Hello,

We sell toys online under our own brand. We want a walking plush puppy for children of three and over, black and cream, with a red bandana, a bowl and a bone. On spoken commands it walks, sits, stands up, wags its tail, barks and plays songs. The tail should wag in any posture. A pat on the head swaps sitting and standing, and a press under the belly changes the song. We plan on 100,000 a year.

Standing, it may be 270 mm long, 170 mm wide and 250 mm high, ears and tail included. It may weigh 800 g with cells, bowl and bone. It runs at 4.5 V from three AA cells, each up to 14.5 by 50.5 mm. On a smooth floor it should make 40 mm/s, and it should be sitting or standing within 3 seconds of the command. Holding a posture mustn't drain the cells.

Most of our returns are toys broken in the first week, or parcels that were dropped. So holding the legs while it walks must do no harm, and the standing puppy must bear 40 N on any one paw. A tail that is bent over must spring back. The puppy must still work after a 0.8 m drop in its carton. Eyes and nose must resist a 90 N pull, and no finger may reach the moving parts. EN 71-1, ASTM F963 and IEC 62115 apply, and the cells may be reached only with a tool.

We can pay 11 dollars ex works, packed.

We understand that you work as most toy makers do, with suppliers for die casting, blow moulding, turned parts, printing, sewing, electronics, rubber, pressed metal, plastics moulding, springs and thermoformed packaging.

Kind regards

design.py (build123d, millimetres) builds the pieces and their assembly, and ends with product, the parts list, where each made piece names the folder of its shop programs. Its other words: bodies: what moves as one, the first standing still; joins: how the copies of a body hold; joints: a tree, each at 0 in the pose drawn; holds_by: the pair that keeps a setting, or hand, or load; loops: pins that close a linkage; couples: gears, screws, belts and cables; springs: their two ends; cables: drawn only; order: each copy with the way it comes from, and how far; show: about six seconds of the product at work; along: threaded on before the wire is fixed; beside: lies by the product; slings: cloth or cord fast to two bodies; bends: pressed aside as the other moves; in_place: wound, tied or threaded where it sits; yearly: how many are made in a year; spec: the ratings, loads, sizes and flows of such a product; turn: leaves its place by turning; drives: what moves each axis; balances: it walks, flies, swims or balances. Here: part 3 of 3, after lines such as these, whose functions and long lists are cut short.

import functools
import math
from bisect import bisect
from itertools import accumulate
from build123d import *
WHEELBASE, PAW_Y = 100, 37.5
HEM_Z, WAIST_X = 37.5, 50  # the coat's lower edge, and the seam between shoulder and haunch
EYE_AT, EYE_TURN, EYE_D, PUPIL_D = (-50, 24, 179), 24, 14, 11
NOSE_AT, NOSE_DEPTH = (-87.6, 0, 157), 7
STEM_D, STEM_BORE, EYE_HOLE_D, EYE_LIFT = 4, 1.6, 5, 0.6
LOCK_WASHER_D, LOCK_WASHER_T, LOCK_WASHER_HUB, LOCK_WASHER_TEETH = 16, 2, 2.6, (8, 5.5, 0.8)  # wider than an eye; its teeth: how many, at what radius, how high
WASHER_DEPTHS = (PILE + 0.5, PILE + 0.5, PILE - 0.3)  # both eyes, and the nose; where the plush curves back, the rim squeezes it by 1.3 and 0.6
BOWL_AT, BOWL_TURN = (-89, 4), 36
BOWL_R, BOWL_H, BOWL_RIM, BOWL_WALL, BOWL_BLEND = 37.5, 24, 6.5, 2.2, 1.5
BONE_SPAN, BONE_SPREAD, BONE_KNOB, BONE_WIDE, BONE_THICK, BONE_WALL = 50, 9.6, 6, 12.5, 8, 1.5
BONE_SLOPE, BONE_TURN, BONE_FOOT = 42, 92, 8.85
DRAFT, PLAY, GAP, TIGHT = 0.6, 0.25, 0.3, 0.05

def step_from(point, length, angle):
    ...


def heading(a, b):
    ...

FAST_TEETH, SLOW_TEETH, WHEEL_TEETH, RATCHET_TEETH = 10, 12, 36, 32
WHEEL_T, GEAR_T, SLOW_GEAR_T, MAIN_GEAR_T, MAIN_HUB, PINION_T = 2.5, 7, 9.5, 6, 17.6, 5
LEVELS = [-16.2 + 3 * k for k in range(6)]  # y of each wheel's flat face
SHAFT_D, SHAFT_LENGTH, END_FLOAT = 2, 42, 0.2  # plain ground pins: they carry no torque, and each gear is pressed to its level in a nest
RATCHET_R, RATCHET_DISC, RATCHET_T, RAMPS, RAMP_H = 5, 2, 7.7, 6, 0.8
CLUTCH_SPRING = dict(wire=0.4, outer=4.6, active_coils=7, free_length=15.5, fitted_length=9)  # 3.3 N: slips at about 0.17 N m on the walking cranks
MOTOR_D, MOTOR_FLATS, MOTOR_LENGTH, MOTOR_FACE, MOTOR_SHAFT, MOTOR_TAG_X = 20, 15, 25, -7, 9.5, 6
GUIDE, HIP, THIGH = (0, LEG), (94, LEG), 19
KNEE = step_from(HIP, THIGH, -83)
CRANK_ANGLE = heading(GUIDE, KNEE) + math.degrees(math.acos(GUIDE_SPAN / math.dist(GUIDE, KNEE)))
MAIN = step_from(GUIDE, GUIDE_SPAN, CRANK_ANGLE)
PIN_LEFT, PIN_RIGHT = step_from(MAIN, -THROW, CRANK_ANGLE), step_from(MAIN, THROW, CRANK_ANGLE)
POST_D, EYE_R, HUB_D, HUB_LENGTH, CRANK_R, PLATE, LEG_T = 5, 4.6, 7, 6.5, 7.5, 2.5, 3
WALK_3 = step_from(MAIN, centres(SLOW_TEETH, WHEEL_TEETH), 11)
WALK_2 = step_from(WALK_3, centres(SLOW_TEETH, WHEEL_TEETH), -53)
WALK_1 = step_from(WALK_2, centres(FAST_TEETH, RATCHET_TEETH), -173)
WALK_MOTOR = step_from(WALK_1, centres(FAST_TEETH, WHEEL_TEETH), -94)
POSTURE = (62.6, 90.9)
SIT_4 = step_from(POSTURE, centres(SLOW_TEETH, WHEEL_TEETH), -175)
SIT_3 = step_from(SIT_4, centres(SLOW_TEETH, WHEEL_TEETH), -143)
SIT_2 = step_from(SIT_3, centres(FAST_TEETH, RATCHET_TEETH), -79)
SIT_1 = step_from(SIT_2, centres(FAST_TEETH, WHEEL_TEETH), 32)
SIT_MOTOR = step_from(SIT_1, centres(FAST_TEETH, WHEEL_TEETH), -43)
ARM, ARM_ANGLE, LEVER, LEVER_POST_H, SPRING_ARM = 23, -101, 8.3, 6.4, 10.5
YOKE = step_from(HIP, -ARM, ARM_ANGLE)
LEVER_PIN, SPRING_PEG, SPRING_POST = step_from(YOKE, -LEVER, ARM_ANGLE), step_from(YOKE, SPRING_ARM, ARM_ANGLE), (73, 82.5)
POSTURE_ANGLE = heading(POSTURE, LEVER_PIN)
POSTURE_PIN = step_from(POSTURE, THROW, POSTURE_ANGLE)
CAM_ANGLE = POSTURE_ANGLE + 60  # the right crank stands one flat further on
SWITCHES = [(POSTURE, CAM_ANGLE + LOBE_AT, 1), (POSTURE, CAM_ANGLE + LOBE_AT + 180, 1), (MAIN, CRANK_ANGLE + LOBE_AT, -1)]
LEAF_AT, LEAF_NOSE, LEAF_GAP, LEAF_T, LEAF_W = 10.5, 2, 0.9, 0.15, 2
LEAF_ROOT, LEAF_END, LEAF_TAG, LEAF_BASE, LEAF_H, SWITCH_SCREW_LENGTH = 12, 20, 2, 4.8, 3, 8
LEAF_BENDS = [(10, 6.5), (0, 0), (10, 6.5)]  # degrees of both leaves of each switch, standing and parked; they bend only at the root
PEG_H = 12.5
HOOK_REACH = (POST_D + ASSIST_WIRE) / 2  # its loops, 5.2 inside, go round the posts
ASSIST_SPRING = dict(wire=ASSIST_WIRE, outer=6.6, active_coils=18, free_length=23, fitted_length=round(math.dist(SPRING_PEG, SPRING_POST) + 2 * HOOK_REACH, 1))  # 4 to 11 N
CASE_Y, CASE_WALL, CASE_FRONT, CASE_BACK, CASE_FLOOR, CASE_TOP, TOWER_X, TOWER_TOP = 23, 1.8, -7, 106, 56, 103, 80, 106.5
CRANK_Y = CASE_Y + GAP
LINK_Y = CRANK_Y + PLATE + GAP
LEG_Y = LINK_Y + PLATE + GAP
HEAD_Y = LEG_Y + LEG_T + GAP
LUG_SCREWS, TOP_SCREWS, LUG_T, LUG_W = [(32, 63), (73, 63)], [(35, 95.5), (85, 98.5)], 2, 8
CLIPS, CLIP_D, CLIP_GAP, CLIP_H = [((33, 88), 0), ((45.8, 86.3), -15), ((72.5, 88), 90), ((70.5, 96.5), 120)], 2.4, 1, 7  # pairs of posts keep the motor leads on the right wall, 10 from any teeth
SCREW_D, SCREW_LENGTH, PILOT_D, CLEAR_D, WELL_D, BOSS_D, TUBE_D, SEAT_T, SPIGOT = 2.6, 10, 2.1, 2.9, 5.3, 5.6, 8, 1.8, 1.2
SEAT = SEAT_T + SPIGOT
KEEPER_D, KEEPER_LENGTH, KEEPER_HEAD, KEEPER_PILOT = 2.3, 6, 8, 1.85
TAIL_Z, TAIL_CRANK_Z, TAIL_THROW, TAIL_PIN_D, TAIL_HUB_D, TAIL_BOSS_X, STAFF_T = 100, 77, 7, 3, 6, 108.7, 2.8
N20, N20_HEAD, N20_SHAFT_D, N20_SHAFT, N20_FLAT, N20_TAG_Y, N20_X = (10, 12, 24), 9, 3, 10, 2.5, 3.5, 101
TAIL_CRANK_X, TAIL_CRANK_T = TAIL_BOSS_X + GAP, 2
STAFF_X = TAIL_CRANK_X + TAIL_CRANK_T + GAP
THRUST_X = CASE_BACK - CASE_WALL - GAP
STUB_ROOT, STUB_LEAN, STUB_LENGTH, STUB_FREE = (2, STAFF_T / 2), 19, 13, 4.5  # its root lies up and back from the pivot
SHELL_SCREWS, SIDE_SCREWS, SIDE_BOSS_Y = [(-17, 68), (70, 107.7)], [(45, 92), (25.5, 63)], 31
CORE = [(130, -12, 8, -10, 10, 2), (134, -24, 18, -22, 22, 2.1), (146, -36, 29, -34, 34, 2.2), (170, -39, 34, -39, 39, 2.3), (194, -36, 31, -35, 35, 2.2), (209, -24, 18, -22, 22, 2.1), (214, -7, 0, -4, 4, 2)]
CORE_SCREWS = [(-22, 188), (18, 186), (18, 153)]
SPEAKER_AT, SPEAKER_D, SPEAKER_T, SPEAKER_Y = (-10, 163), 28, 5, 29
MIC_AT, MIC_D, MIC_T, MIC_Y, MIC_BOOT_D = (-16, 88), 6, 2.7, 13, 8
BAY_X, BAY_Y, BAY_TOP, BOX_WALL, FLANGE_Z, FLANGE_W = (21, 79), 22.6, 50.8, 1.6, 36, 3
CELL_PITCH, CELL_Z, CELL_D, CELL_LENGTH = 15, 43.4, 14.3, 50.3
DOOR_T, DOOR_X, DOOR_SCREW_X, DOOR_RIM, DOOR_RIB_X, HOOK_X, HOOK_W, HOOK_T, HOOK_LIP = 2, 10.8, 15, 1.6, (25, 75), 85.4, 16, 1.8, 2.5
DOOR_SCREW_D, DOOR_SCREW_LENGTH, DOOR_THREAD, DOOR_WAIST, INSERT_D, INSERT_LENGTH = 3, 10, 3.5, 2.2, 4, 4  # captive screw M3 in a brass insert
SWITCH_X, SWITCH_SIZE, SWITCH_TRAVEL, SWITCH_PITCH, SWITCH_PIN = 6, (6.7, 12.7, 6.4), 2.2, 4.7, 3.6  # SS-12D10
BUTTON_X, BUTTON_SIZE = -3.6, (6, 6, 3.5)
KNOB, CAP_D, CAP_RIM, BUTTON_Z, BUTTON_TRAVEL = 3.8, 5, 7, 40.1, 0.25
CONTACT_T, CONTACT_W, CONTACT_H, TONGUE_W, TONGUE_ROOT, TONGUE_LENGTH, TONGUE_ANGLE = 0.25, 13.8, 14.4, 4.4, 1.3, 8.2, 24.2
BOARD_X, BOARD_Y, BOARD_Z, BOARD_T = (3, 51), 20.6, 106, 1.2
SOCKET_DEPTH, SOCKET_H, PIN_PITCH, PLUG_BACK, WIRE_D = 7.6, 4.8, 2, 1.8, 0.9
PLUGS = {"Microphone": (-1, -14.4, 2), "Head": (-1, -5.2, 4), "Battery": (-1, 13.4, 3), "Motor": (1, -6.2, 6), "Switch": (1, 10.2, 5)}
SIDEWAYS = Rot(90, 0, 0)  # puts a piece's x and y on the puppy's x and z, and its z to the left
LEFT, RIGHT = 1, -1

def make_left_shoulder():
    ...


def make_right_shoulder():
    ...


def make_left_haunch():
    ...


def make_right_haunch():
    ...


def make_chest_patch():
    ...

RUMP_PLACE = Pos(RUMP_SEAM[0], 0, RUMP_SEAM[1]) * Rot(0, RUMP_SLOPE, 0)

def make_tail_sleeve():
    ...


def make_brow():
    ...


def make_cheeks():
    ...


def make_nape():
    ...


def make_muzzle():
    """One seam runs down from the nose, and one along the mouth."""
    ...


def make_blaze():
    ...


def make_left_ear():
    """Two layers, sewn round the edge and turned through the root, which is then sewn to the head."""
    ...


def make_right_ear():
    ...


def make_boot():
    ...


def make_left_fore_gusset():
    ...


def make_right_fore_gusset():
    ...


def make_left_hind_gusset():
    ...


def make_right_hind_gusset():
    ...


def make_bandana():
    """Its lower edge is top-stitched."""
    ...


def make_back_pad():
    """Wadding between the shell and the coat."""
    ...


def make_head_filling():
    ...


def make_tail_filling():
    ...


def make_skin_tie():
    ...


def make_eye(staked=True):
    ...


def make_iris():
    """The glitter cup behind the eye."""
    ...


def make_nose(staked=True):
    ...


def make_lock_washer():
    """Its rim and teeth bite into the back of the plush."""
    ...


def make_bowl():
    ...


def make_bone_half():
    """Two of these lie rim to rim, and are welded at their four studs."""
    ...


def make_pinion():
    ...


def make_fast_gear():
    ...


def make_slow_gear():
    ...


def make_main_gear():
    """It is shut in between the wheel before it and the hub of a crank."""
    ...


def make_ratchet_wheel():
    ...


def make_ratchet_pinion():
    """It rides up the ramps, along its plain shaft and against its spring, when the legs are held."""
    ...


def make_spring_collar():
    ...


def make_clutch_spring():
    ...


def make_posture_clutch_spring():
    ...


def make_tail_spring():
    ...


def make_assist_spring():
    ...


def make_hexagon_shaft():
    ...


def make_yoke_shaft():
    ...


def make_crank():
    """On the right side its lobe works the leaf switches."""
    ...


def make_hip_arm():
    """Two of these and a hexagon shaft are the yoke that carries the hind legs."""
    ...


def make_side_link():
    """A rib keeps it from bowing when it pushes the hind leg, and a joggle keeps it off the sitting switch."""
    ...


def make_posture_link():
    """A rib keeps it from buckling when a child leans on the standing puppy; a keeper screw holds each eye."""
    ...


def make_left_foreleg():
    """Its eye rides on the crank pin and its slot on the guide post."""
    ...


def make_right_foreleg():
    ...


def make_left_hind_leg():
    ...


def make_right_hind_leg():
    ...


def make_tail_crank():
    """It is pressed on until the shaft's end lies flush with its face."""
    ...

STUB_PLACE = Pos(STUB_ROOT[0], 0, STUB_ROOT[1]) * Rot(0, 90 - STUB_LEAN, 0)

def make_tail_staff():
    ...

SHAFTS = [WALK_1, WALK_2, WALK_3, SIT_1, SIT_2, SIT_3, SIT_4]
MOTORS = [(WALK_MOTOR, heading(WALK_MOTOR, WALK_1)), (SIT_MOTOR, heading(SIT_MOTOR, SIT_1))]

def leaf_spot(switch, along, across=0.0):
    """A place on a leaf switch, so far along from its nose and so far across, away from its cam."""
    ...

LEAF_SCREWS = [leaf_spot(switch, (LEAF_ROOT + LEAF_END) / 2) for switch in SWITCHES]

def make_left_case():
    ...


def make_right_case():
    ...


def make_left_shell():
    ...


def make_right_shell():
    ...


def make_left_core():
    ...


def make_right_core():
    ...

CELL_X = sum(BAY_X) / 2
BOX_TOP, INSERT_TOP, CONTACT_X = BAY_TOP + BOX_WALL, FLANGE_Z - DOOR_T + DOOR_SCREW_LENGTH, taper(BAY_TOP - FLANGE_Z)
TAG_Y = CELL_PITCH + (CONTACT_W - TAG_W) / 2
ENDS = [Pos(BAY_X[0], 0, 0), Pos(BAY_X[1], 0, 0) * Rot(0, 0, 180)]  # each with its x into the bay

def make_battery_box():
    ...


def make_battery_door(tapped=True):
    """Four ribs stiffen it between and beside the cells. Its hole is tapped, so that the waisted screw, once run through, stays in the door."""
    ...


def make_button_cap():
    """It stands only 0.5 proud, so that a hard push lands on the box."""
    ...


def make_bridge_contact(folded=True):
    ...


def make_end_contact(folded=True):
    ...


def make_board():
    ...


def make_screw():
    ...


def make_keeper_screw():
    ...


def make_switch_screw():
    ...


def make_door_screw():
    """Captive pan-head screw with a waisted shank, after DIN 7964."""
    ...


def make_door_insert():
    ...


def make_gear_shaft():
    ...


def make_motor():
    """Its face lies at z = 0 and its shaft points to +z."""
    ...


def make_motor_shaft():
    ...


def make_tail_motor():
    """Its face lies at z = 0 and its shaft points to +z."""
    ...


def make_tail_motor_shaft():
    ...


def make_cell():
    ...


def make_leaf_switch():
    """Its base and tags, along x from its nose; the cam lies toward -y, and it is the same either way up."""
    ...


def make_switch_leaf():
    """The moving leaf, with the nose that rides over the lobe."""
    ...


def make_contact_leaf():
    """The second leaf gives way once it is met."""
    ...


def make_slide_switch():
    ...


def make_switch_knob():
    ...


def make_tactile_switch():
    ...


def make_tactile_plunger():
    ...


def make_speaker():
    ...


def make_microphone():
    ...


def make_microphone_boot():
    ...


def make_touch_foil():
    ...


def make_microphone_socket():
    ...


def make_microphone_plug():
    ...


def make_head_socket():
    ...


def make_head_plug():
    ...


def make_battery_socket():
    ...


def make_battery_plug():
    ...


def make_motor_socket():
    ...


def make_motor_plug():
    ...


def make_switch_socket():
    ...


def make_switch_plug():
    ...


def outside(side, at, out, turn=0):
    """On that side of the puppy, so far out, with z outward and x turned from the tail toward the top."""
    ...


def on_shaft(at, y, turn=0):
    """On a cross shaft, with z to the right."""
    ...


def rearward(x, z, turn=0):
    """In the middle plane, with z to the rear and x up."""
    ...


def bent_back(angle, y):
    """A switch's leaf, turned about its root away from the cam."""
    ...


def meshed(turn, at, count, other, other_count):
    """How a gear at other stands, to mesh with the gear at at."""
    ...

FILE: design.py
def train(turn, *stages):
    """The turns of a train's shafts, from the output back to the motor; a stage is the wheel's place and teeth, then the pinion's."""
    turns = []
    for stage in stages:
        turns.append(turn := meshed(turn, *stage))
    return turns


WALK_TURNS = train(CRANK_ANGLE, (MAIN, WHEEL_TEETH, WALK_3, SLOW_TEETH), (WALK_3, WHEEL_TEETH, WALK_2, SLOW_TEETH),
                   (WALK_2, RATCHET_TEETH, WALK_1, FAST_TEETH), (WALK_1, WHEEL_TEETH, WALK_MOTOR, FAST_TEETH))
SIT_TURNS = train(POSTURE_ANGLE, (POSTURE, WHEEL_TEETH, SIT_4, SLOW_TEETH), (SIT_4, WHEEL_TEETH, SIT_3, SLOW_TEETH), (SIT_3, RATCHET_TEETH, SIT_2, FAST_TEETH),
                  (SIT_2, WHEEL_TEETH, SIT_1, FAST_TEETH), (SIT_1, WHEEL_TEETH, SIT_MOTOR, FAST_TEETH))
MOTOR_PLACES = [outside(LEFT, at, -MOTOR_FACE, toward - 90) for at, toward in MOTORS]
STAFF_PLACE, TAIL_MOTOR_PLACE = rearward(STAFF_X, TAIL_Z), rearward(N20_X, TAIL_CRANK_Z)
TAIL_SPRING_PLACE = STAFF_PLACE * STUB_PLACE * Pos(0, 0, STUB_FREE)
RATCHET_PLACES = [on_shaft(WALK_2, LEVELS[1], WALK_TURNS[1]), on_shaft(SIT_3, LEVELS[2], SIT_TURNS[1])]
CLUTCH_PLACES = [place * Pos(0, 0, WHEEL_T + RATCHET_T) for place in RATCHET_PLACES]
SPRING_Y = CRANK_Y + PEG_H - ASSIST_SPRING["outer"] / 2 - 0.2
SPRING_ANGLE = heading(SPRING_POST, SPRING_PEG)
SPRING_ENDS = [step_from(SPRING_POST, -HOOK_REACH, SPRING_ANGLE), step_from(SPRING_PEG, HOOK_REACH, SPRING_ANGLE)]
SIDES = (LEFT, RIGHT)
CRANK_PINS = {LEFT: PIN_LEFT, RIGHT: PIN_RIGHT}
EYE_PLACES = [Plane((EYE_AT[0], -side * EYE_AT[1], EYE_AT[2]), z_dir=(-math.cos(math.radians(EYE_TURN)), -side * math.sin(math.radians(EYE_TURN)), 0.05)).location for side in SIDES]
NOSE_PLACE = Plane(NOSE_AT, x_dir=(0, 0, 1), z_dir=(-1, 0, 0)).location
STEM_PLACES = [*EYE_PLACES, NOSE_PLACE]
LEAF_PLACES = [outside(RIGHT, leaf_spot((crank, way, hand), 0), CASE_Y + LEAF_H / 2, way + 90 * hand) * Rot(90 - 90 * hand, 0, 0) for crank, way, hand in SWITCHES]
CONTACT_PLACES = [end * Plane((CONTACT_X, 0, BAY_TOP - CONTACT_H), x_dir=(0, 1, 0), z_dir=(1, 0, 0)).location for end in ENDS]
SOCKET_PLACES = {name: Pos(BOARD_X[end > 0], y, BOARD_Z + BOARD_T) * Rot(0, 0, 90 - 90 * end) for name, (end, y, _) in PLUGS.items()}
BOWL_PLACE = Pos(*BOWL_AT) * Rot(0, 0, BOWL_TURN)
BONE_PLACE = Pos(*BOWL_AT) * Rot(0, 0, BONE_TURN) * Pos(BONE_FOOT, 0, BOWL_WALL + 0.2 + BONE_KNOB) * Rot(0, -BONE_SLOPE, 0) * Pos(BONE_SPAN / 2, 0, 0)


def point(at, y=0):
    return [at[0], y, at[1]]


if __name__ == "__main__":
    boot, eye, iris, lock_washer, bone_half = make_boot(), make_eye(), make_iris(), make_lock_washer(), make_bone_half()
    pinion, fast_gear, slow_gear, main_gear, gear_shaft = make_pinion(), make_fast_gear(), make_slow_gear(), make_main_gear(), make_gear_shaft()
    ratchet_wheel, ratchet_pinion, spring_collar = make_ratchet_wheel(), make_ratchet_pinion(), make_spring_collar()
    crank, hip_arm, side_link, hexagon_shaft = make_crank(), make_hip_arm(), make_side_link(), make_hexagon_shaft()
    motor, motor_shaft, cell, bridge_contact, end_contact = make_motor(), make_motor_shaft(), make_cell(), make_bridge_contact(), make_end_contact()
    screw, keeper, switch_screw, leaf_switch, switch_leaf = make_screw(), make_keeper_screw(), make_switch_screw(), make_leaf_switch(), make_switch_leaf()
    contact_leaf = make_contact_leaf()
    assembly = Compound(children=[
        SIDEWAYS * make_left_case(),  # Left case-1
        SIDEWAYS * make_right_case(),  # Right case-1
        *[place * motor for place in MOTOR_PLACES],  # Motor
        *[place * motor_shaft for place in MOTOR_PLACES],  # Motor shaft
        *[on_shaft(at, LEVELS[0] - GAP, turn) * pinion for at, turn in ((WALK_MOTOR, WALK_TURNS[3]), (SIT_MOTOR, SIT_TURNS[4]))],  # Pinion
        *[on_shaft(at, -SHAFT_LENGTH / 2) * gear_shaft for at in SHAFTS],  # Gear shaft
        *[on_shaft(at, LEVELS[k], turn) * fast_gear for at, k, turn in ((WALK_1, 0, WALK_TURNS[2]), (SIT_1, 0, SIT_TURNS[3]), (SIT_2, 1, SIT_TURNS[2]))],  # Fast gear
        *[on_shaft(at, LEVELS[k], turn) * slow_gear for at, k, turn in ((WALK_3, 3, WALK_TURNS[0]), (SIT_4, 4, SIT_TURNS[0]))],  # Slow gear
        *[on_shaft(at, LEVELS[k], turn) * main_gear for at, k, turn in ((MAIN, 4, CRANK_ANGLE), (POSTURE, 5, POSTURE_ANGLE))],  # Main gear
        *[place * ratchet_wheel for place in RATCHET_PLACES],  # Ratchet wheel
        *[place * Pos(0, 0, WHEEL_T) * ratchet_pinion for place in RATCHET_PLACES],  # Ratchet pinion
        CLUTCH_PLACES[0] * make_clutch_spring(),  # Clutch spring-1
        CLUTCH_PLACES[1] * make_posture_clutch_spring(),  # Posture clutch spring-1
        *[place * Pos(0, 0, CLUTCH_SPRING["fitted_length"]) * spring_collar for place in CLUTCH_PLACES],  # Spring collar
        *[on_shaft(at, 0, turn) * hexagon_shaft for at, turn in ((MAIN, CRANK_ANGLE), (POSTURE, POSTURE_ANGLE))],  # Hexagon shaft
        on_shaft(YOKE, 0, ARM_ANGLE) * make_yoke_shaft(),  # Yoke shaft-1
        *[outside(side, MAIN, CRANK_Y, heading(MAIN, CRANK_PINS[side])) * crank for side in SIDES],  # Crank
        *[outside(side, POSTURE, CRANK_Y, turn) * crank for side, turn in ((LEFT, POSTURE_ANGLE), (RIGHT, CAM_ANGLE))],  # Crank
        *[outside(side, YOKE, CRANK_Y, ARM_ANGLE) * hip_arm for side in SIDES],  # Hip arm
        outside(LEFT, POSTURE_PIN, LINK_Y, POSTURE_ANGLE) * make_posture_link(),  # Posture link-1
        outside(LEFT, SPRING_ENDS[0], SPRING_Y, SPRING_ANGLE) * Rot(0, 0, 90) * Rot(90, 0, 0) * make_assist_spring(),  # Assist spring-1
        *[outside(side, CRANK_PINS[side], LINK_Y, heading(CRANK_PINS[side], KNEE)) * side_link for side in SIDES],  # Side link
        Pos(*point(PIN_LEFT, -LEG_Y)) * SIDEWAYS * make_left_foreleg(),  # Left foreleg-1
        Pos(*point(PIN_RIGHT, LEG_Y)) * SIDEWAYS * make_right_foreleg(),  # Right foreleg-1
        Pos(*point(HIP, -LEG_Y)) * SIDEWAYS * make_left_hind_leg(),  # Left hind leg-1
        Pos(*point(HIP, LEG_Y)) * SIDEWAYS * make_right_hind_leg(),  # Right hind leg-1
        *[outside(side, at, HEAD_Y) * keeper for side in SIDES for at in (CRANK_PINS[side], GUIDE, HIP, KNEE)],  # Keeper screw
        outside(LEFT, POSTURE_PIN, HEAD_Y) * keeper,  # Keeper screw-9
        *[outside(LEFT, at, CRANK_Y + PEG_H) * keeper for at in (SPRING_POST, SPRING_PEG)],  # Keeper screw
        rearward(THRUST_X, TAIL_Z) * Rot(180, 0, 0) * keeper,  # Keeper screw-12
        outside(LEFT, LEVER_PIN, CRANK_Y + LEVER_POST_H) * keeper,  # Keeper screw-13
        TAIL_MOTOR_PLACE * make_tail_motor(),  # Tail motor-1
        TAIL_MOTOR_PLACE * make_tail_motor_shaft(),  # Tail motor shaft-1
        rearward(TAIL_CRANK_X, TAIL_CRANK_Z) * make_tail_crank(),  # Tail crank-1
        STAFF_PLACE * make_tail_staff(),  # Tail staff-1
        TAIL_SPRING_PLACE * make_tail_spring(),  # Tail spring-1
        *[place * leaf_switch for place in LEAF_PLACES],  # Leaf switch
        *[place * bent_back(angle, -LEAF_GAP / 2 - LEAF_T) * switch_leaf for place, (angle, _) in zip(LEAF_PLACES, LEAF_BENDS)],  # Switch leaf
        *[place * bent_back(angle, LEAF_GAP / 2) * contact_leaf for place, (_, angle) in zip(LEAF_PLACES, LEAF_BENDS)],  # Contact leaf
        *[outside(RIGHT, at, CASE_Y + LEAF_H) * switch_screw for at in LEAF_SCREWS],  # Switch screw
        Pos(sum(BOARD_X) / 2, 0, BOARD_Z) * make_board(),  # Board-1
        SOCKET_PLACES["Microphone"] * make_microphone_socket(),  # Microphone socket-1
        SOCKET_PLACES["Microphone"] * make_microphone_plug(),  # Microphone plug-1
        SOCKET_PLACES["Head"] * make_head_socket(),  # Head socket-1
        SOCKET_PLACES["Head"] * make_head_plug(),  # Head plug-1
        SOCKET_PLACES["Battery"] * make_battery_socket(),  # Battery socket-1
        SOCKET_PLACES["Battery"] * make_battery_plug(),  # Battery plug-1
        SOCKET_PLACES["Motor"] * make_motor_socket(),  # Motor socket-1
        SOCKET_PLACES["Motor"] * make_motor_plug(),  # Motor plug-1
        SOCKET_PLACES["Switch"] * make_switch_socket(),  # Switch socket-1
        SOCKET_PLACES["Switch"] * make_switch_plug(),  # Switch plug-1
        make_battery_box(),  # Battery box-1
        make_battery_door(),  # Battery door-1
        *[place * bridge_contact for place in CONTACT_PLACES],  # Bridge contact
        *[place * Pos(-CELL_PITCH, 0, 0) * end_contact for place in CONTACT_PLACES],  # End contact
        *[Pos(CELL_X, k * CELL_PITCH, CELL_Z) * Rot(0, 90 if k == 0 else -90, 0) * Pos(0, 0, -CELL_LENGTH / 2) * cell for k in (-1, 0, 1)],  # Cell
        Pos(SWITCH_X, 0, HEM_Z) * make_slide_switch(),  # Slide switch-1
        Pos(SWITCH_X, -SWITCH_TRAVEL / 2, HEM_Z) * make_switch_knob(),  # Switch knob-1
        Pos(BUTTON_X, 0, BUTTON_Z) * make_tactile_switch(),  # Tactile switch-1
        Pos(BUTTON_X, 0, BUTTON_Z) * make_tactile_plunger(),  # Tactile plunger-1
        Pos(BUTTON_X, 0, HEM_Z) * make_button_cap(),  # Button cap-1
        SIDEWAYS * make_left_shell(),  # Left shell-1
        SIDEWAYS * make_right_shell(),  # Right shell-1
        SIDEWAYS * make_left_core(),  # Left core-1
        SIDEWAYS * make_right_core(),  # Right core-1
        outside(LEFT, SPEAKER_AT, SPEAKER_Y) * make_speaker(),  # Speaker-1
        outside(LEFT, MIC_AT, MIC_Y) * make_microphone(),  # Microphone-1
        outside(LEFT, MIC_AT, MIC_Y) * make_microphone_boot(),  # Microphone boot-1
        make_touch_foil(),  # Touch foil-1
        *[outside(LEFT, at, SEAT) * screw for at in (*LUG_SCREWS, *TOP_SCREWS, *CORE_SCREWS, *SHELL_SCREWS)],  # Screw
        *[outside(side, at, SIDE_BOSS_Y + SEAT_T) * screw for side in SIDES for at in SIDE_SCREWS],  # Screw
        Pos(DOOR_SCREW_X, 0, FLANGE_Z - DOOR_T) * Rot(180, 0, 0) * make_door_screw(),  # Door screw-1
        Pos(DOOR_SCREW_X, 0, INSERT_TOP) * make_door_insert(),  # Door insert-1
        make_back_pad(),  # Back pad-1
        Pos(0, 0, HEM_Z) * make_skin_tie(),  # Skin tie-1
        make_left_shoulder(),  # Left shoulder-1
        make_right_shoulder(),  # Right shoulder-1
        make_left_haunch(),  # Left haunch-1
        make_right_haunch(),  # Right haunch-1
        make_chest_patch(),  # Chest patch-1
        *[Pos(x, -side * PAW_Y, 0) * boot for x in (0, WHEELBASE) for side in SIDES],  # Boot
        make_left_fore_gusset(),  # Left fore gusset-1
        make_right_fore_gusset(),  # Right fore gusset-1
        make_left_hind_gusset(),  # Left hind gusset-1
        make_right_hind_gusset(),  # Right hind gusset-1
        RUMP_PLACE * make_tail_sleeve(),  # Tail sleeve-1
        make_tail_filling(),  # Tail filling-1
        make_head_filling(),  # Head filling-1
        make_brow(),  # Brow-1
        make_cheeks(),  # Cheeks-1
        make_nape(),  # Nape-1
        make_muzzle(),  # Muzzle-1
        make_blaze(),  # Blaze-1
        make_left_ear(),  # Left ear-1
        make_right_ear(),  # Right ear-1
        *[place * Pos(0, 0, EYE_LIFT) * eye for place in EYE_PLACES],  # Eye
        *[place * Pos(0, 0, EYE_LIFT) * iris for place in EYE_PLACES],  # Iris
        NOSE_PLACE * make_nose(),  # Nose-1
        *[place * Pos(0, 0, -depth - LOCK_WASHER_T) * lock_washer for place, depth in zip(STEM_PLACES, WASHER_DEPTHS)],  # Lock washer
        make_bandana(),  # Bandana-1
        BOWL_PLACE * make_bowl(),  # Bowl-1
        *[BONE_PLACE * Rot(flip, 0, 0) * bone_half for flip in (0, 180)],  # Bone half
    ])


def copies(name, *numbers):
    return [f"{name}-{n}" for n in numbers]


def made(material, finish, *names, **more):
    return {name: {"folder": name.lower().replace(" ", "_"), "material": material, "finish": finish, **more} for name in names}


def bought(what, finish, material, grams, **more):
    return {"bought": what, "finish": finish, "material": material, "grams": grams, **more}


def hinge(name, on, at, y=0, moves=None, **more):
    return {"name": name, "type": "hinge", "on": on, "moves": moves or name, "at": point(at, y), "axis": [0, 1, 0], **more}

def put(*names, way=None, travel=60):
    return {"put": list(names), **({"from": way, "travel": travel} if way else {})}


def group(name, *steps):
    return {"group": name, "steps": list(steps)}


def sewn_on(*names):
    return [{"put": [name], "in_place": "tied"} for name in names]


def lead(colour, *points):
    """A stranded wire, 28 AWG, through these points."""
    points = [Vector(p) for p in points]
    ways = [((b - p).normalized() + (p - a).normalized()).normalized() for a, p, b in zip(points, points[1:], points[2:])]
    ways = [(points[1] - points[0]).normalized(), *ways, (points[-1] - points[-2]).normalized()]
    return {"d": WIRE_D, "finish": f"{colour} plastic", "through": [["body", list(p), list(way)] for p, way in zip(points, ways)]}


def into_plug(name, way):
    """The last two points of a lead; a plug's ways count from the left."""
    end, y, ways = PLUGS[name]
    return [(BOARD_X[end > 0] + end * reach, y + (way - (ways - 1) / 2) * PIN_PITCH, BOARD_Z + BOARD_T + SOCKET_H / 2) for reach in (PLUG_BACK + 2, PLUG_BACK)]


def leads(name, first_way, colours, starts, route, across=()):
    """Two wires from their terminals to their plug, side by side along the route and then across the top of the case."""
    return [lead(colour, *start, *((x, y + apart, z) for x, y, z in route), *((x + apart, y, z) for x, y, z in across), *into_plug(name, first_way + k))
            for k, (colour, start, apart) in enumerate(zip(colours, starts, (-0.5, 0.5)))]


def along_wall(y, *spots):
    return [(x, y, z) for x, z in spots]


def motor_tags(place):
    return sorted(tuple((place * Pos(x, MOTOR_FLATS / 2 + 1.5, 2 - MOTOR_LENGTH)).position) for x in (-MOTOR_TAG_X, MOTOR_TAG_X))


def leaf_tags(place):
    """The lower tag, and the upper one."""
    return sorted((tuple((place * Pos(LEAF_END + LEAF_TAG, y, 0)).position) for y in (-1.2, 1.2)), key=lambda tag: tag[2])


PLUS_TAG, MINUS_TAG = ((x, y, BOX_TOP + CONTACT_T + 0.05) for x, y in ((BAY_X[0] + 3, -TAG_Y), (BAY_X[1] - 3, TAG_Y)))
SWITCH_PINS = [(SWITCH_X, y, HEM_Z + SWITCH_SIZE[2] + SWITCH_PIN) for y in (0, SWITCH_PITCH)]
BUTTON_PINS = [(BUTTON_X, y, BUTTON_Z + BUTTON_SIZE[2] + 2.5) for y in (-2, 2)]
WALK_TAGS, SIT_TAGS = (motor_tags(place) for place in MOTOR_PLACES)
TAIL_TAGS = [(N20_X - N20[2] - 1.5, y, TAIL_CRANK_Z) for y in (-N20_TAG_Y, N20_TAG_Y)]
STANDING_TAGS, SITTING_TAGS, PARKED_TAGS = (leaf_tags(place) for place in LEAF_PLACES)
CLIPPED = [at for at, _ in CLIPS]
UNDER_CRANK, TO_SLOT = [(56, 83.8), (63, 83.7), (69.5, 84.3)], [*CLIPPED[2:], (66, 99.5)]
FROM_LEFT, FROM_RIGHT, FROM_ABOVE, FROM_BELOW, FROM_FRONT, FROM_BEHIND = [0, -1, 0], [0, 1, 0], [0, 0, 1], [0, 0, -1], [-1, 0, 0], [1, 0, 0]
TAIL_WAY = list(TAIL_SPRING_PLACE.z_axis.direction)
BLACK, CREAM, IVORY, WHITE = "#1b1b20 plush", "#f1edda plush", "#e4e0d4 plastic", "#f4f4f0 plastic"
MOTOR, SLIDE_SWITCH, TACTILE, LEAF = "brushed DC motor, size 130, 4.5 V, 7500 rpm, knurled shaft, with 100 nF", "slide switch SS-12D10, 2 A", "tactile switch 6 x 6", "leaf switch, normally open"
GEAR_MOTOR = "N20 gear motor, 50:1, 4.5 V, 180 rpm, with 100 nF"
NAMES = {LEFT: "left", RIGHT: "right"}
# Each gear shaft: its body, its place, its gear, then the body and gear that it drives, and the ratio of their teeth.
STAGES = [("walk 3", WALK_3, "Slow gear-1", "walk", "Main gear-1", WHEEL_TEETH / SLOW_TEETH),
          ("walk 2", WALK_2, "Ratchet pinion-1", "walk 3", "Slow gear-1", WHEEL_TEETH / SLOW_TEETH),
          ("walk 1", WALK_1, "Fast gear-1", "walk 2", "Ratchet wheel-1", RATCHET_TEETH / FAST_TEETH),
          ("walking rotor", WALK_MOTOR, "Pinion-1", "walk 1", "Fast gear-1", WHEEL_TEETH / FAST_TEETH),
          ("posture 4", SIT_4, "Slow gear-2", "posture", "Main gear-2", WHEEL_TEETH / SLOW_TEETH),
          ("posture 3", SIT_3, "Ratchet pinion-2", "posture 4", "Slow gear-2", WHEEL_TEETH / SLOW_TEETH),
          ("posture 2", SIT_2, "Fast gear-3", "posture 3", "Ratchet wheel-2", RATCHET_TEETH / FAST_TEETH),
          ("posture 1", SIT_1, "Fast gear-2", "posture 2", "Fast gear-3", WHEEL_TEETH / FAST_TEETH),
          ("posture rotor", SIT_MOTOR, "Pinion-2", "posture 1", "Fast gear-2", WHEEL_TEETH / FAST_TEETH)]
SHAFT_GEARS = ["Fast gear-1", "Ratchet wheel-1", "Slow gear-1", "Fast gear-2", "Fast gear-3", "Ratchet wheel-2", "Slow gear-2"]
RATCHETS = {shaft: [f"Ratchet wheel-{n}", f"Ratchet pinion-{n}", spring, f"Spring collar-{n}"] for n, shaft, spring in ((1, 2, "Clutch spring-1"), (2, 6, "Posture clutch spring-1"))}
GUSSETS = [f"{side} {end} gusset-1" for end in ("fore", "hind") for side in ("Left", "Right")]
SEAMS = [("Left shoulder-1", "Right shoulder-1"), ("Left haunch-1", "Right haunch-1"), ("Left shoulder-1", "Left haunch-1"), ("Right shoulder-1", "Right haunch-1"),
         ("Chest patch-1", "Left shoulder-1"), ("Chest patch-1", "Right shoulder-1"), ("Tail sleeve-1", "Left haunch-1"), ("Tail sleeve-1", "Right haunch-1"),
         ("Boot-1", "Left shoulder-1"), ("Boot-2", "Right shoulder-1"), ("Boot-3", "Left haunch-1"), ("Boot-4", "Right haunch-1"),
         *((name, other) for n, name in enumerate(GUSSETS, 1) for other in (f"Boot-{n}", "Skin tie-1")),
         ("Nape-1", "Left shoulder-1"), ("Nape-1", "Right shoulder-1"), ("Cheeks-1", "Left shoulder-1"), ("Cheeks-1", "Right shoulder-1"),
         ("Brow-1", "Nape-1"), ("Brow-1", "Cheeks-1"), ("Cheeks-1", "Nape-1"), ("Muzzle-1", "Cheeks-1"), ("Blaze-1", "Brow-1"),
         ("Left ear-1", "Brow-1"), ("Right ear-1", "Brow-1"), ("Left ear-1", "Nape-1"), ("Right ear-1", "Nape-1"), ("Bandana-1", "Nape-1")]

product = {
    "name": "Walking, sitting plush puppy",
    "yearly": 100000,
    "balances": True,  # it walks; it also stands and sits without power
    "pieces": {
        **made("fabric", BLACK, "Left shoulder", "Right shoulder", "Left haunch", "Right haunch", "Tail sleeve", "Brow", "Nape", "Left ear", "Right ear"),
        **made("fabric", "#1b1b20 fabric", "Left fore gusset", "Right fore gusset", "Left hind gusset", "Right hind gusset"),
        **made("fabric", CREAM, "Cheeks", "Muzzle", "Blaze", "Chest patch", "Boot"),
        **made("fabric", "#b5120f fabric", "Bandana"),
        **made("felt", "#ecebe6 fabric", "Back pad"),
        **made("ABS", IVORY, "Left case", "Right case", "Left shell", "Right shell", "Left core", "Right core", "Left foreleg", "Right foreleg", "Left hind leg", "Right hind leg"),
        **made("ABS", "#1d1d20 plastic", "Battery box", "Button cap"),
        **made("ABS", "#1d1d20 plastic", "Battery door", threads=[{"male": False, "d": DOOR_SCREW_D, "pitch": 0.5, "from": [DOOR_SCREW_X, 0, FLANGE_Z - DOOR_T], "to": [DOOR_SCREW_X, 0, FLANGE_Z]}]),
        **made("ABS", "#0b0807 plastic", "Eye", set=True),
        **made("ABS", "#b06a3c plastic", "Iris"),
        **made("ABS", "#241d1d matt plastic", "Nose", set=True),
        **made("acetal (POM)", WHITE, "Fast gear", "Main gear", "Ratchet pinion", "Spring collar", "Crank", "Hip arm", "Tail crank", "Tail staff", "Side link", "Posture link"),
        **made("PA6", "#efe9d6 plastic", "Pinion", "Slow gear", "Ratchet wheel", "Lock washer"),
        **made("PP", "#f57f3c plastic", "Bowl"),
        **made("PP", "#b4c41c plastic", "Bone half"),
        **made("TPE", "black rubber", "Microphone boot"),
        **made("free-cutting steel 11SMnPb30", "steel", "Hexagon shaft", "Yoke shaft"),
        **made("spring steel", "steel", "Clutch spring", "Posture clutch spring", "Assist spring", "Tail spring"),
        **made("stainless spring steel 301", "stainless steel", "Bridge contact", "End contact", flexible=True, set=True),
        **made("FR4", "green", "Board"),
        "Gear shaft": bought(f"ground steel pin {SHAFT_D} x {SHAFT_LENGTH}", "steel", "steel", 1),
        "Screw": {"bought": f"TAPPING {SCREW_D}x{SCREW_LENGTH}"},
        "Switch screw": {"bought": f"TAPPING {KEEPER_D}x{SWITCH_SCREW_LENGTH}"},
        "Door screw": bought("captive pan-head screw M3 x 10, waisted shank", "zinc steel", "steel", 0.7,
                             threads=[{"male": True, "d": DOOR_SCREW_D, "pitch": 0.5, "from": [0, 0, DOOR_THREAD - DOOR_SCREW_LENGTH], "to": [0, 0, -DOOR_SCREW_LENGTH]}]),
        "Door insert": {"bought": f"INSERT M{DOOR_SCREW_D}x{INSERT_LENGTH}"},
        "Keeper screw": bought("washer-head tapping screw PWB 2.3 x 6", "zinc steel", "steel", 0.5, threads=[{"male": True, "d": KEEPER_D, "pitch": -0.9, "from": [0, 0, 0], "to": [0, 0, -KEEPER_LENGTH]}]),
        "Cell": {"bought": "CELL AA", "grams": 23},
        "Motor": bought(MOTOR, "zinc steel", "steel", 16.5),
        "Motor shaft": bought(MOTOR, "steel", "steel", 0.8),
        "Tail motor": bought(GEAR_MOTOR, "zinc steel", "steel", 9),
        "Tail motor shaft": bought(GEAR_MOTOR, "steel", "steel", 0.8),
        "Leaf switch": bought(LEAF, "black plastic", "PA6", 0.4),
        "Switch leaf": bought(LEAF, "phosphor bronze", "phosphor bronze", 0.045, flexible=True),
        "Contact leaf": bought(LEAF, "phosphor bronze", "phosphor bronze", 0.04, flexible=True),
        "Slide switch": bought(SLIDE_SWITCH, "zinc steel", "steel", 1.4),
        "Switch knob": bought(SLIDE_SWITCH, "black plastic", "acetal (POM)", 0.1),
        "Tactile switch": bought(TACTILE, "black plastic", "PA6", 0.2),
        "Tactile plunger": bought(TACTILE, "black plastic", "PA6", 0.05),
        "Speaker": bought("speaker 28 mm, 8 ohm 0.5 W", "zinc steel", "steel", 7),
        "Microphone": bought("electret microphone 6 x 2.7", "aluminium", "aluminium", 0.3),
        "Touch foil": bought("self-adhesive copper foil electrode", "copper", "copper", 0.6, flexible=True),
        **{f"{name} socket": bought(f"JST S{ways}B-PH-K socket, 2 A", WHITE, "PA6", ways / 10) for name, (_, _, ways) in PLUGS.items()},
        **{f"{name} plug": bought(f"JST PHR-{ways} plug, 2 A", WHITE, "PA6", ways / 20) for name, (_, _, ways) in PLUGS.items()},
        "Skin tie": bought("nylon cable tie 2.5 x 350", "black plastic", "PA6", 0.9, flexible=True),
        "Head filling": bought("polyester fibre filling", "#f6f6f4 fabric", "foam", 15),
        "Tail filling": bought("roll of polyester wadding", "#f6f6f4 fabric", "foam", 1),
    },
    "bodies": {
        "body": ["Right case-1"],
        "walk": ["Hexagon shaft-1", "Main gear-1", *copies("Crank", 1, 2), *copies("Keeper screw", 1, 5)],
        "walk 3": ["Gear shaft-3", "Slow gear-1"],
        "walk 2": ["Gear shaft-2", *RATCHETS[2]],  # a ratchet turns as one until it is overloaded
        "walk 1": ["Gear shaft-1", "Fast gear-1"],
        "walking rotor": ["Motor shaft-1", "Pinion-1"],
        "posture": ["Hexagon shaft-2", "Main gear-2", *copies("Crank", 3, 4), "Keeper screw-9"],
        "posture 4": ["Gear shaft-7", "Slow gear-2"],
        "posture 3": ["Gear shaft-6", *RATCHETS[6]],
        "posture 2": ["Gear shaft-5", "Fast gear-3"],
        "posture 1": ["Gear shaft-4", "Fast gear-2"],
        "posture rotor": ["Motor shaft-2", "Pinion-2"],
        "posture link": ["Posture link-1"],
        "yoke": ["Yoke shaft-1", *copies("Hip arm", 1, 2), *copies("Keeper screw", 3, 7, 11, 13)],
        "left link": ["Side link-1", "Keeper screw-4"],
        "right link": ["Side link-2", "Keeper screw-8"],
        "left foreleg": ["Left foreleg-1", "Boot-1"],
        "right foreleg": ["Right foreleg-1", "Boot-2"],
        "left hind leg": ["Left hind leg-1", "Boot-3"],
        "right hind leg": ["Right hind leg-1", "Boot-4"],
        "tail crank": ["Tail motor shaft-1", "Tail crank-1"],
        "tail": ["Tail staff-1", "Keeper screw-12", "Tail spring-1", "Tail filling-1", "Tail sleeve-1"],
        "power switch": ["Switch knob-1"],
        "belly button": ["Tactile plunger-1", "Button cap-1"],
    },
    "joins": [
        *[[gear, f"Gear shaft-{n}", "press"] for n, gear in enumerate(SHAFT_GEARS, 1)],
        *[[names[-1], f"Gear shaft-{n}", "press"] for n, names in RATCHETS.items()],
        ["Tail spring-1", "Tail staff-1", "press"],
        *[[f"Pinion-{n}", f"Motor shaft-{n}", "press"] for n in (1, 2)],
        *[[name, f"Hexagon shaft-{n}", "press"] for n, names in enumerate((("Main gear-1", "Crank-1", "Crank-2"), ("Main gear-2", "Crank-3", "Crank-4")), 1) for name in names],
        *[[name, "Yoke shaft-1", "press"] for name in copies("Hip arm", 1, 2)],
        ["Tail crank-1", "Tail motor shaft-1", "press"],
        *[[f"{name} socket-1", "Board-1", "solder"] for name in PLUGS],
        *[[f"{name} plug-1", f"{name} socket-1", "press"] for name in PLUGS],
        *[[name, "Battery box-1", "stake"] for name in (*copies("Bridge contact", 1, 2), *copies("End contact", 1, 2))],
        ["Door insert-1", "Battery box-1", "press"],  # set with heat
        ["Slide switch-1", "Battery box-1", "glue"], ["Tactile switch-1", "Battery box-1", "glue"],
        ["Speaker-1", "Left core-1", "glue"], ["Touch foil-1", "Left core-1", "glue"],
        ["Microphone-1", "Microphone boot-1", "press"], ["Microphone boot-1", "Left shell-1", "press"],
        ["Back pad-1", "Left shell-1", "glue"],
        ["Skin tie-1", "Battery box-1", "tie"],
        *[[f"{side} {part}-1", "Skin tie-1", "sew"] for side in ("Left", "Right") for part in ("shoulder", "haunch")],  # the tie runs in a sewn hem
        *[[*pair, "sew"] for pair in SEAMS],  # the bandana is only closed round the neck and comes off
        *[[f"Lock washer-{n}", name, "stake"] for n, name in enumerate(("Eye-1", "Eye-2", "Nose-1"), 1)],
        ["Nose-1", "Muzzle-1", "glue"],  # against turning
        ["Bone half-1", "Bone half-2", "weld"],  # by ultrasound, in the shear joints of four studs
        *[[half, "Bowl-1", "rests"] for half in copies("Bone half", 2)],
    ],
    "joints": [
        hinge("walk", "body", MAIN),
        hinge("posture", "body", POSTURE),
        *[hinge(name, "body", at) for name, at, *_ in STAGES],
        hinge("yoke", "body", YOKE),
        hinge("posture link", "posture", POSTURE_PIN, -LINK_Y - PLATE / 2),
        *[hinge(f"{NAMES[side]} foreleg", "walk", CRANK_PINS[side], -side * (LEG_Y + LEG_T / 2)) for side in SIDES],
        *[hinge(f"{NAMES[side]} link", "walk", CRANK_PINS[side], -side * (LINK_Y + PLATE / 2)) for side in SIDES],
        *[hinge(f"{NAMES[side]} hind leg", "yoke", HIP, -side * (LEG_Y + LEG_T / 2)) for side in SIDES],
        {"name": "tail crank", "type": "hinge", "on": "body", "moves": "tail crank", "at": [CASE_BACK, 0, TAIL_CRANK_Z], "axis": [1, 0, 0]},
        {"name": "tail", "type": "hinge", "on": "body", "moves": "tail", "at": [CASE_BACK, 0, TAIL_Z], "axis": [1, 0, 0]},
        {"name": "power switch", "type": "slide", "on": "body", "moves": "power switch", "at": [SWITCH_X, 0, HEM_Z], "axis": [0, 1, 0], "range": [0, SWITCH_TRAVEL], "holds_by": ["Switch knob-1", "Slide switch-1"]},
        {"name": "belly button", "type": "slide", "on": "body", "moves": "belly button", "at": [BUTTON_X, 0, HEM_Z], "axis": [0, 0, 1], "range": [0, BUTTON_TRAVEL]},
    ],
    "loops": [
        *[{"between": [f"{NAMES[side]} foreleg", "body"], "type": "slot", "at": point(GUIDE, -side * (LEG_Y + LEG_T / 2)), "axis": [0, 1, 0], "along": point(step_from((0, 0), 1, CRANK_ANGLE))} for side in SIDES],
        *[{"between": [f"{NAMES[side]} link", f"{NAMES[side]} hind leg"], "at": point(KNEE, -side * (LEG_Y + LEG_T / 2)), "axis": [0, 1, 0]} for side in SIDES],
        {"between": ["posture link", "yoke"], "at": point(LEVER_PIN, -LINK_Y - PLATE / 2), "axis": [0, 1, 0]},
        {"between": ["tail", "tail crank"], "type": "slot", "at": [STAFF_X + STAFF_T / 2, 0, TAIL_CRANK_Z + TAIL_THROW], "axis": [1, 0, 0], "along": [0, 0, 1]},
    ],
    "couples": [{"follows": name, "drive": after, "ratio": -ratio, "between": [gear, wheel]} for name, _, gear, after, wheel, ratio in STAGES],
    "drives": [  # the first two peaks are what their ratchets pass; standing up takes about 0.13 N m; the tail's spring gives way before its gear motor is harmed
        {"joint": "walk", "by": ["Motor-1", "Motor shaft-1"], "rated": 0.1, "peak": 0.17, "speed": 430},
        {"joint": "posture", "by": ["Motor-2", "Motor shaft-2"], "rated": 0.2, "peak": 0.28, "speed": 120},
        {"joint": "tail crank", "by": ["Tail motor-1", "Tail motor shaft-1"], "rated": 0.01, "peak": 0.035, "speed": 1080},
    ],
    "springs": [{"copy": "Assist spring-1", "from": ["body", point(SPRING_ENDS[0], -SPRING_Y)], "to": ["yoke", point(SPRING_ENDS[1], -SPRING_Y)]}],
    "bends": [["Switch leaf-1", "Crank-4"], ["Switch leaf-2", "Crank-4"], ["Switch leaf-3", "Crank-2"], ["Left haunch-1", "Hip arm-1"], ["Right haunch-1", "Hip arm-2"]],
    "slings": [
        *[[f"{name.capitalize()} {part}-1", "body", f"{name} {leg}"] for name in NAMES.values() for part, leg in (("shoulder", "foreleg"), ("haunch", "hind leg"))],
        *[[name, "body", leg] for name, leg in zip(GUSSETS, ("left foreleg", "right foreleg", "left hind leg", "right hind leg"))],
        ["Tail sleeve-1", "body", "tail"],
        ["Boot-3", "body", "left hind leg"], ["Boot-4", "body", "right hind leg"],  # sewn to the haunches, they crumple against the belly when it sits
    ],
    # Supply: three AA cells, 4.5 V, 0.6 A walking and wagging and 1.6 A at stall, through the slide switch (which stops everything) to J3, a 1.1 A resettable fuse and a MOSFET that blocks reversed cells.
    # 4.5 V rail: two MOSFET bridges, 4 A each, to the walking and posture motors, and one MOSFET with its diode to the tail's (all J4); PAM8302 to the speaker (J2).
    # 3.3 V rail, MCP1700, 250 mA: speech controller with microphone (J1), belly button (J3) and three leaf switches (J5); AT42QT1010 with the head's foil (J2).
    # To sit, the controller first runs the walking motor on until the third switch closes.
    "cables": [
        lead("red", PLUS_TAG, (20, -18, 54), (10, -6, 54), (SWITCH_X, 0, 50.5), SWITCH_PINS[0]),
        lead("red", SWITCH_PINS[1], (SWITCH_X, SWITCH_PITCH, 50.5), (2, 10, 53.5), (-6, 13.4, 54), (-10, 13.4, 60), (-10, 13.4, 100), (-6, 13.4, 108), *into_plug("Battery", 1)),
        lead("black", MINUS_TAG, (72, 19.5, 54), (60, 18, 54), (20, 17, 54), (-5, 15.4, 54), (-10, 15.4, 60), (-10, 15.4, 100), (-6, 15.4, 108), *into_plug("Battery", 2)),
        lead("black", MINUS_TAG, (72, 17.5, 54), (60, 16, 54), (20, 15, 54), (6, 8, 52), (-1, -1, 50), BUTTON_PINS[0]),
        lead("green", BUTTON_PINS[1], (BUTTON_X, 2, 48), (-8, 6, 54), (-10, 9, 61), (-10, 11.4, 100), (-6, 11.4, 108), *into_plug("Battery", 0)),
        # the leads of microphone and head have 30 mm to spare, so that they are plugged in at the open right side
        *leads("Microphone", 0, ("white", "black"), [[(MIC_AT[0] + x, -MIC_Y, MIC_AT[1]), (MIC_AT[0] + x, 2 - MIC_Y, MIC_AT[1])] for x in (1, -1)],
               [(-17, -7, 84), (-17, -4, 76), (-12, -4, 76), (-11, -7, 90), (-10, -12, 101), (-6, -14.4, 108)]),
        *leads("Head", 0, ("yellow", "yellow"), [[(SPEAKER_AT[0] + x, 2.5 - SPEAKER_Y, SPEAKER_AT[1] - 10), (SPEAKER_AT[0] + x, 6 - SPEAKER_Y, SPEAKER_AT[1] - 10)] for x in (-3, 3)],
               [(-12, -16, 160), (-4, -12, 170), (4, -10, 160), (-4, -7, 144), (-6, -5, 131), (-6, -5, 117), (-5, -7, 112)]),
        lead("blue", (-3.5, 0, CORE[-1][0]), (-3.5, 0, 206), (-12, 6, 190), (8, 8, 172), (-10, 6, 155), (-6, 1, 131), (-6, 0, 117), (-5, -2, 112), *into_plug("Head", 3)),
        *leads("Motor", 4, ("red", "black"), [[WALK_TAGS[0], (11.5, 18, 81.5), (17, 19.5, 85)], [WALK_TAGS[1], (21.6, 18.5, 81.5)]],
               along_wall(20.1, (25, 86.3), *CLIPPED[:2], *UNDER_CRANK, *TO_SLOT, (64.5, 103.5)), [(64, 15, 104.3), (62.5, 5, 104.6), (59, -1, 108)]),
        *leads("Motor", 2, ("red", "black"), [[SIT_TAGS[0], (48.5, 17, 76), (49.5, 17.6, 81.5)], [SIT_TAGS[1], (57.5, 17.5, 82.3)]],
               along_wall(18.1, *UNDER_CRANK[1:], *TO_SLOT, (63, 103)), [(62, 13, 104.3), (60.5, 1, 104.6), (58, -5, 108)]),
        *leads("Motor", 0, ("black", "red"), [[tag, (73.5, tag[1], 78), (72.5, 8 + tag[1] / 2, 80.5)] for tag in TAIL_TAGS],
               along_wall(16.1, (72.5, 84), *TO_SLOT, (61.5, 102.5)), [(60, 11, 104.3), (58.5, -3, 104.6), (57, -9, 108)]),
        *leads("Switch", 0, ("orange", "black"), [[tag, (tag[0] - 2, 25.5, tag[2] + 1.5)] for tag in STANDING_TAGS], [(40, 25, 106), (52, 24.5, 107)], [(58.5, 18, 110), (58, 9, 110.5)]),
        *leads("Switch", 2, ("grey", "black"), [[tag, (tag[0] + 1.5, 26, tag[2] + 2)] for tag in SITTING_TAGS], [(83, 25, 92), (74, 24.5, 101), (67, 24, 105)], [(61, 19, 108), (58, 13, 109)]),
        lead("violet", PARKED_TAGS[1], (33, 25.5, 102), (38, 27, 107), (52, 26.5, 108), (57, 20, 110), *into_plug("Switch", 4)),
        lead("black", PARKED_TAGS[0], (34, 26.5, 98), (37, 26, 100.5), STANDING_TAGS[1]),
    ],
    "beside": ["Bowl-1", *copies("Bone half", 1, 2)],
    "order": [
        put("Right case-1"),
        put("Crank-2", "Crank-4", "Hip arm-2", way=FROM_RIGHT),
        put(*copies("Hexagon shaft", 1, 2), "Yoke shaft-1", way=FROM_LEFT),
        put(*copies("Main gear", 1, 2), way=FROM_LEFT),
        group("tail motor", put("Tail motor-1", "Tail motor shaft-1"), put("Tail crank-1", way=FROM_BEHIND)),
        group("tail drive", put("Tail staff-1"), put("Keeper screw-12", way=FROM_FRONT), put("@tail motor", way=FROM_FRONT), put("Tail spring-1", way=TAIL_WAY)),
        put("@tail drive", way=FROM_LEFT),
        *[group(f"motor {n}", put(f"Motor-{n}", f"Motor shaft-{n}"), put(f"Pinion-{n}", way=FROM_LEFT)) for n in (1, 2)],
        *[put(f"@motor {n}", way=FROM_LEFT) for n in (1, 2)],
        *[group(f"shaft {n}", put(f"Gear shaft-{n}"), put(gear, way=FROM_RIGHT)) for n, gear in enumerate(SHAFT_GEARS, 1) if n not in RATCHETS],
        *[group(f"shaft {n}", put(f"Gear shaft-{n}"), *[put(name, way=FROM_RIGHT) for name in names]) for n, names in RATCHETS.items()],
        *[put(f"@shaft {n}", way=FROM_LEFT) for n in (7, 3, 6, 2, 5, 1, 4)],
        group("tactile switch", put("Tactile switch-1", "Tactile plunger-1")),
        group("slide switch", put("Slide switch-1", "Switch knob-1")),
        group("battery box", put("Battery box-1"), put("Door insert-1", way=FROM_ABOVE), put(*copies("Bridge contact", 1, 2), *copies("End contact", 1, 2), way=FROM_BELOW),
              put("Button cap-1", way=FROM_ABOVE), put("@tactile switch", way=FROM_ABOVE), put("@slide switch", way=FROM_ABOVE)),
        put("@battery box", way=FROM_LEFT),
        put("Left case-1", way=FROM_LEFT),
        put(*copies("Screw", 1, 2, 3, 4), way=FROM_LEFT),
        put("Crank-1", "Crank-3", "Hip arm-1", way=FROM_LEFT),
        put("Posture link-1", "Side link-1", way=FROM_LEFT),
        put("Assist spring-1", way=FROM_LEFT),
        put("Left foreleg-1", "Left hind leg-1", way=FROM_LEFT),
        put(*copies("Keeper screw", 1, 2, 3, 4, 9, 10, 11, 13), way=FROM_LEFT),
        *[group(f"leaf switch {n}", put(f"Leaf switch-{n}", f"Switch leaf-{n}", f"Contact leaf-{n}")) for n in (1, 2, 3)],
        *[put(f"@leaf switch {n}", way=FROM_RIGHT) for n in (1, 2, 3)],
        put(*copies("Switch screw", 1, 2, 3), "Side link-2", way=FROM_RIGHT),
        put("Right foreleg-1", "Right hind leg-1", way=FROM_RIGHT),
        put(*copies("Keeper screw", 5, 6, 7, 8), way=FROM_RIGHT),
        group("board", put("Board-1"), put(*(f"{name} socket-1" for name in PLUGS), way=FROM_ABOVE)),
        put("@board", way=FROM_FRONT),
        put("Battery plug-1", way=FROM_FRONT, travel=15),
        put("Motor plug-1", "Switch plug-1", way=FROM_BEHIND, travel=12),
        group("head core", put("Left core-1"), put("Speaker-1", way=FROM_RIGHT), put("Right core-1", way=FROM_RIGHT), put(*copies("Screw", 5, 6, 7), way=FROM_LEFT), put("Touch foil-1", way=FROM_ABOVE)),
        group("microphone", put("Microphone boot-1"), put("Microphone-1", way=FROM_RIGHT)),
        group("left shell", put("Left shell-1"), put("@microphone", way=FROM_RIGHT)),
        put("@left shell", way=FROM_LEFT, travel=80),
        put(*copies("Screw", 10, 11), way=FROM_LEFT),
        put("@head core", way=FROM_RIGHT, travel=90),
        *[{"put": [name], "path": [[-7.5, 0, 0], [0, 70, 0]]} for name in ("Microphone plug-1", "Head plug-1")],
        put("Right shell-1", way=FROM_RIGHT, travel=80),
        put(*copies("Screw", 12, 13), way=FROM_RIGHT),
        put(*copies("Screw", 8, 9), way=FROM_LEFT),
        put("Back pad-1", way=FROM_ABOVE),
        *sewn_on("Skin tie-1", "Left shoulder-1", "Right shoulder-1", "Left haunch-1", "Right haunch-1", "Chest patch-1", *copies("Boot", 1, 2, 3, 4), *GUSSETS),
        put("Tail filling-1", way=TAIL_WAY),
        *sewn_on("Tail sleeve-1", "Cheeks-1", "Muzzle-1", "Brow-1", "Blaze-1"),
        *[put(name, way=list(place.z_axis.direction)) for n, place in enumerate(EYE_PLACES, 1) for name in (f"Iris-{n}", f"Eye-{n}")],
        put("Nose-1", way=FROM_FRONT),
        *[put(f"Lock washer-{n}", way=list(-place.z_axis.direction), travel=6.8) for n, place in enumerate(STEM_PLACES, 1)],
        *sewn_on("Nape-1"),
        {"put": ["Head filling-1"], "in_place": "poured"},  # it is blown in
        *sewn_on("Left ear-1", "Right ear-1", "Bandana-1"),
        put(*copies("Cell", 1, 2, 3), way=FROM_BELOW),
        {"put": ["Battery door-1"], "turn": {"at": [HOOK_X, 0, FLANGE_Z], "axis": [0, 1, 0], "angle": -6}, "path": [[-HOOK_LIP - 0.1, 0, 0], [0, 0, -30]]},
        put("Door screw-1", way=FROM_BELOW),
        put("Bowl-1", way=FROM_ABOVE),
        group("bone", put("Bone half-2"), put("Bone half-1", way=list(BONE_PLACE.z_axis.direction))),
        put("@bone", way=FROM_ABOVE),
    ],
    "show": [
        {"move": {"walk": 720, "tail crank": 1440}, "seconds": 2, "steady": True},
        {"move": {"posture": 180}, "seconds": 1.5, "steady": True},
        {"move": {"tail crank": 2520}, "seconds": 1.2, "steady": True},
        {"move": {"posture": 360}, "seconds": 1.5, "steady": True},
        {"move": {"walk": 1080, "tail crank": 3240}, "seconds": 1, "steady": True},
    ],
    "spec": {"grams": 715, "volts": 4.5},
}
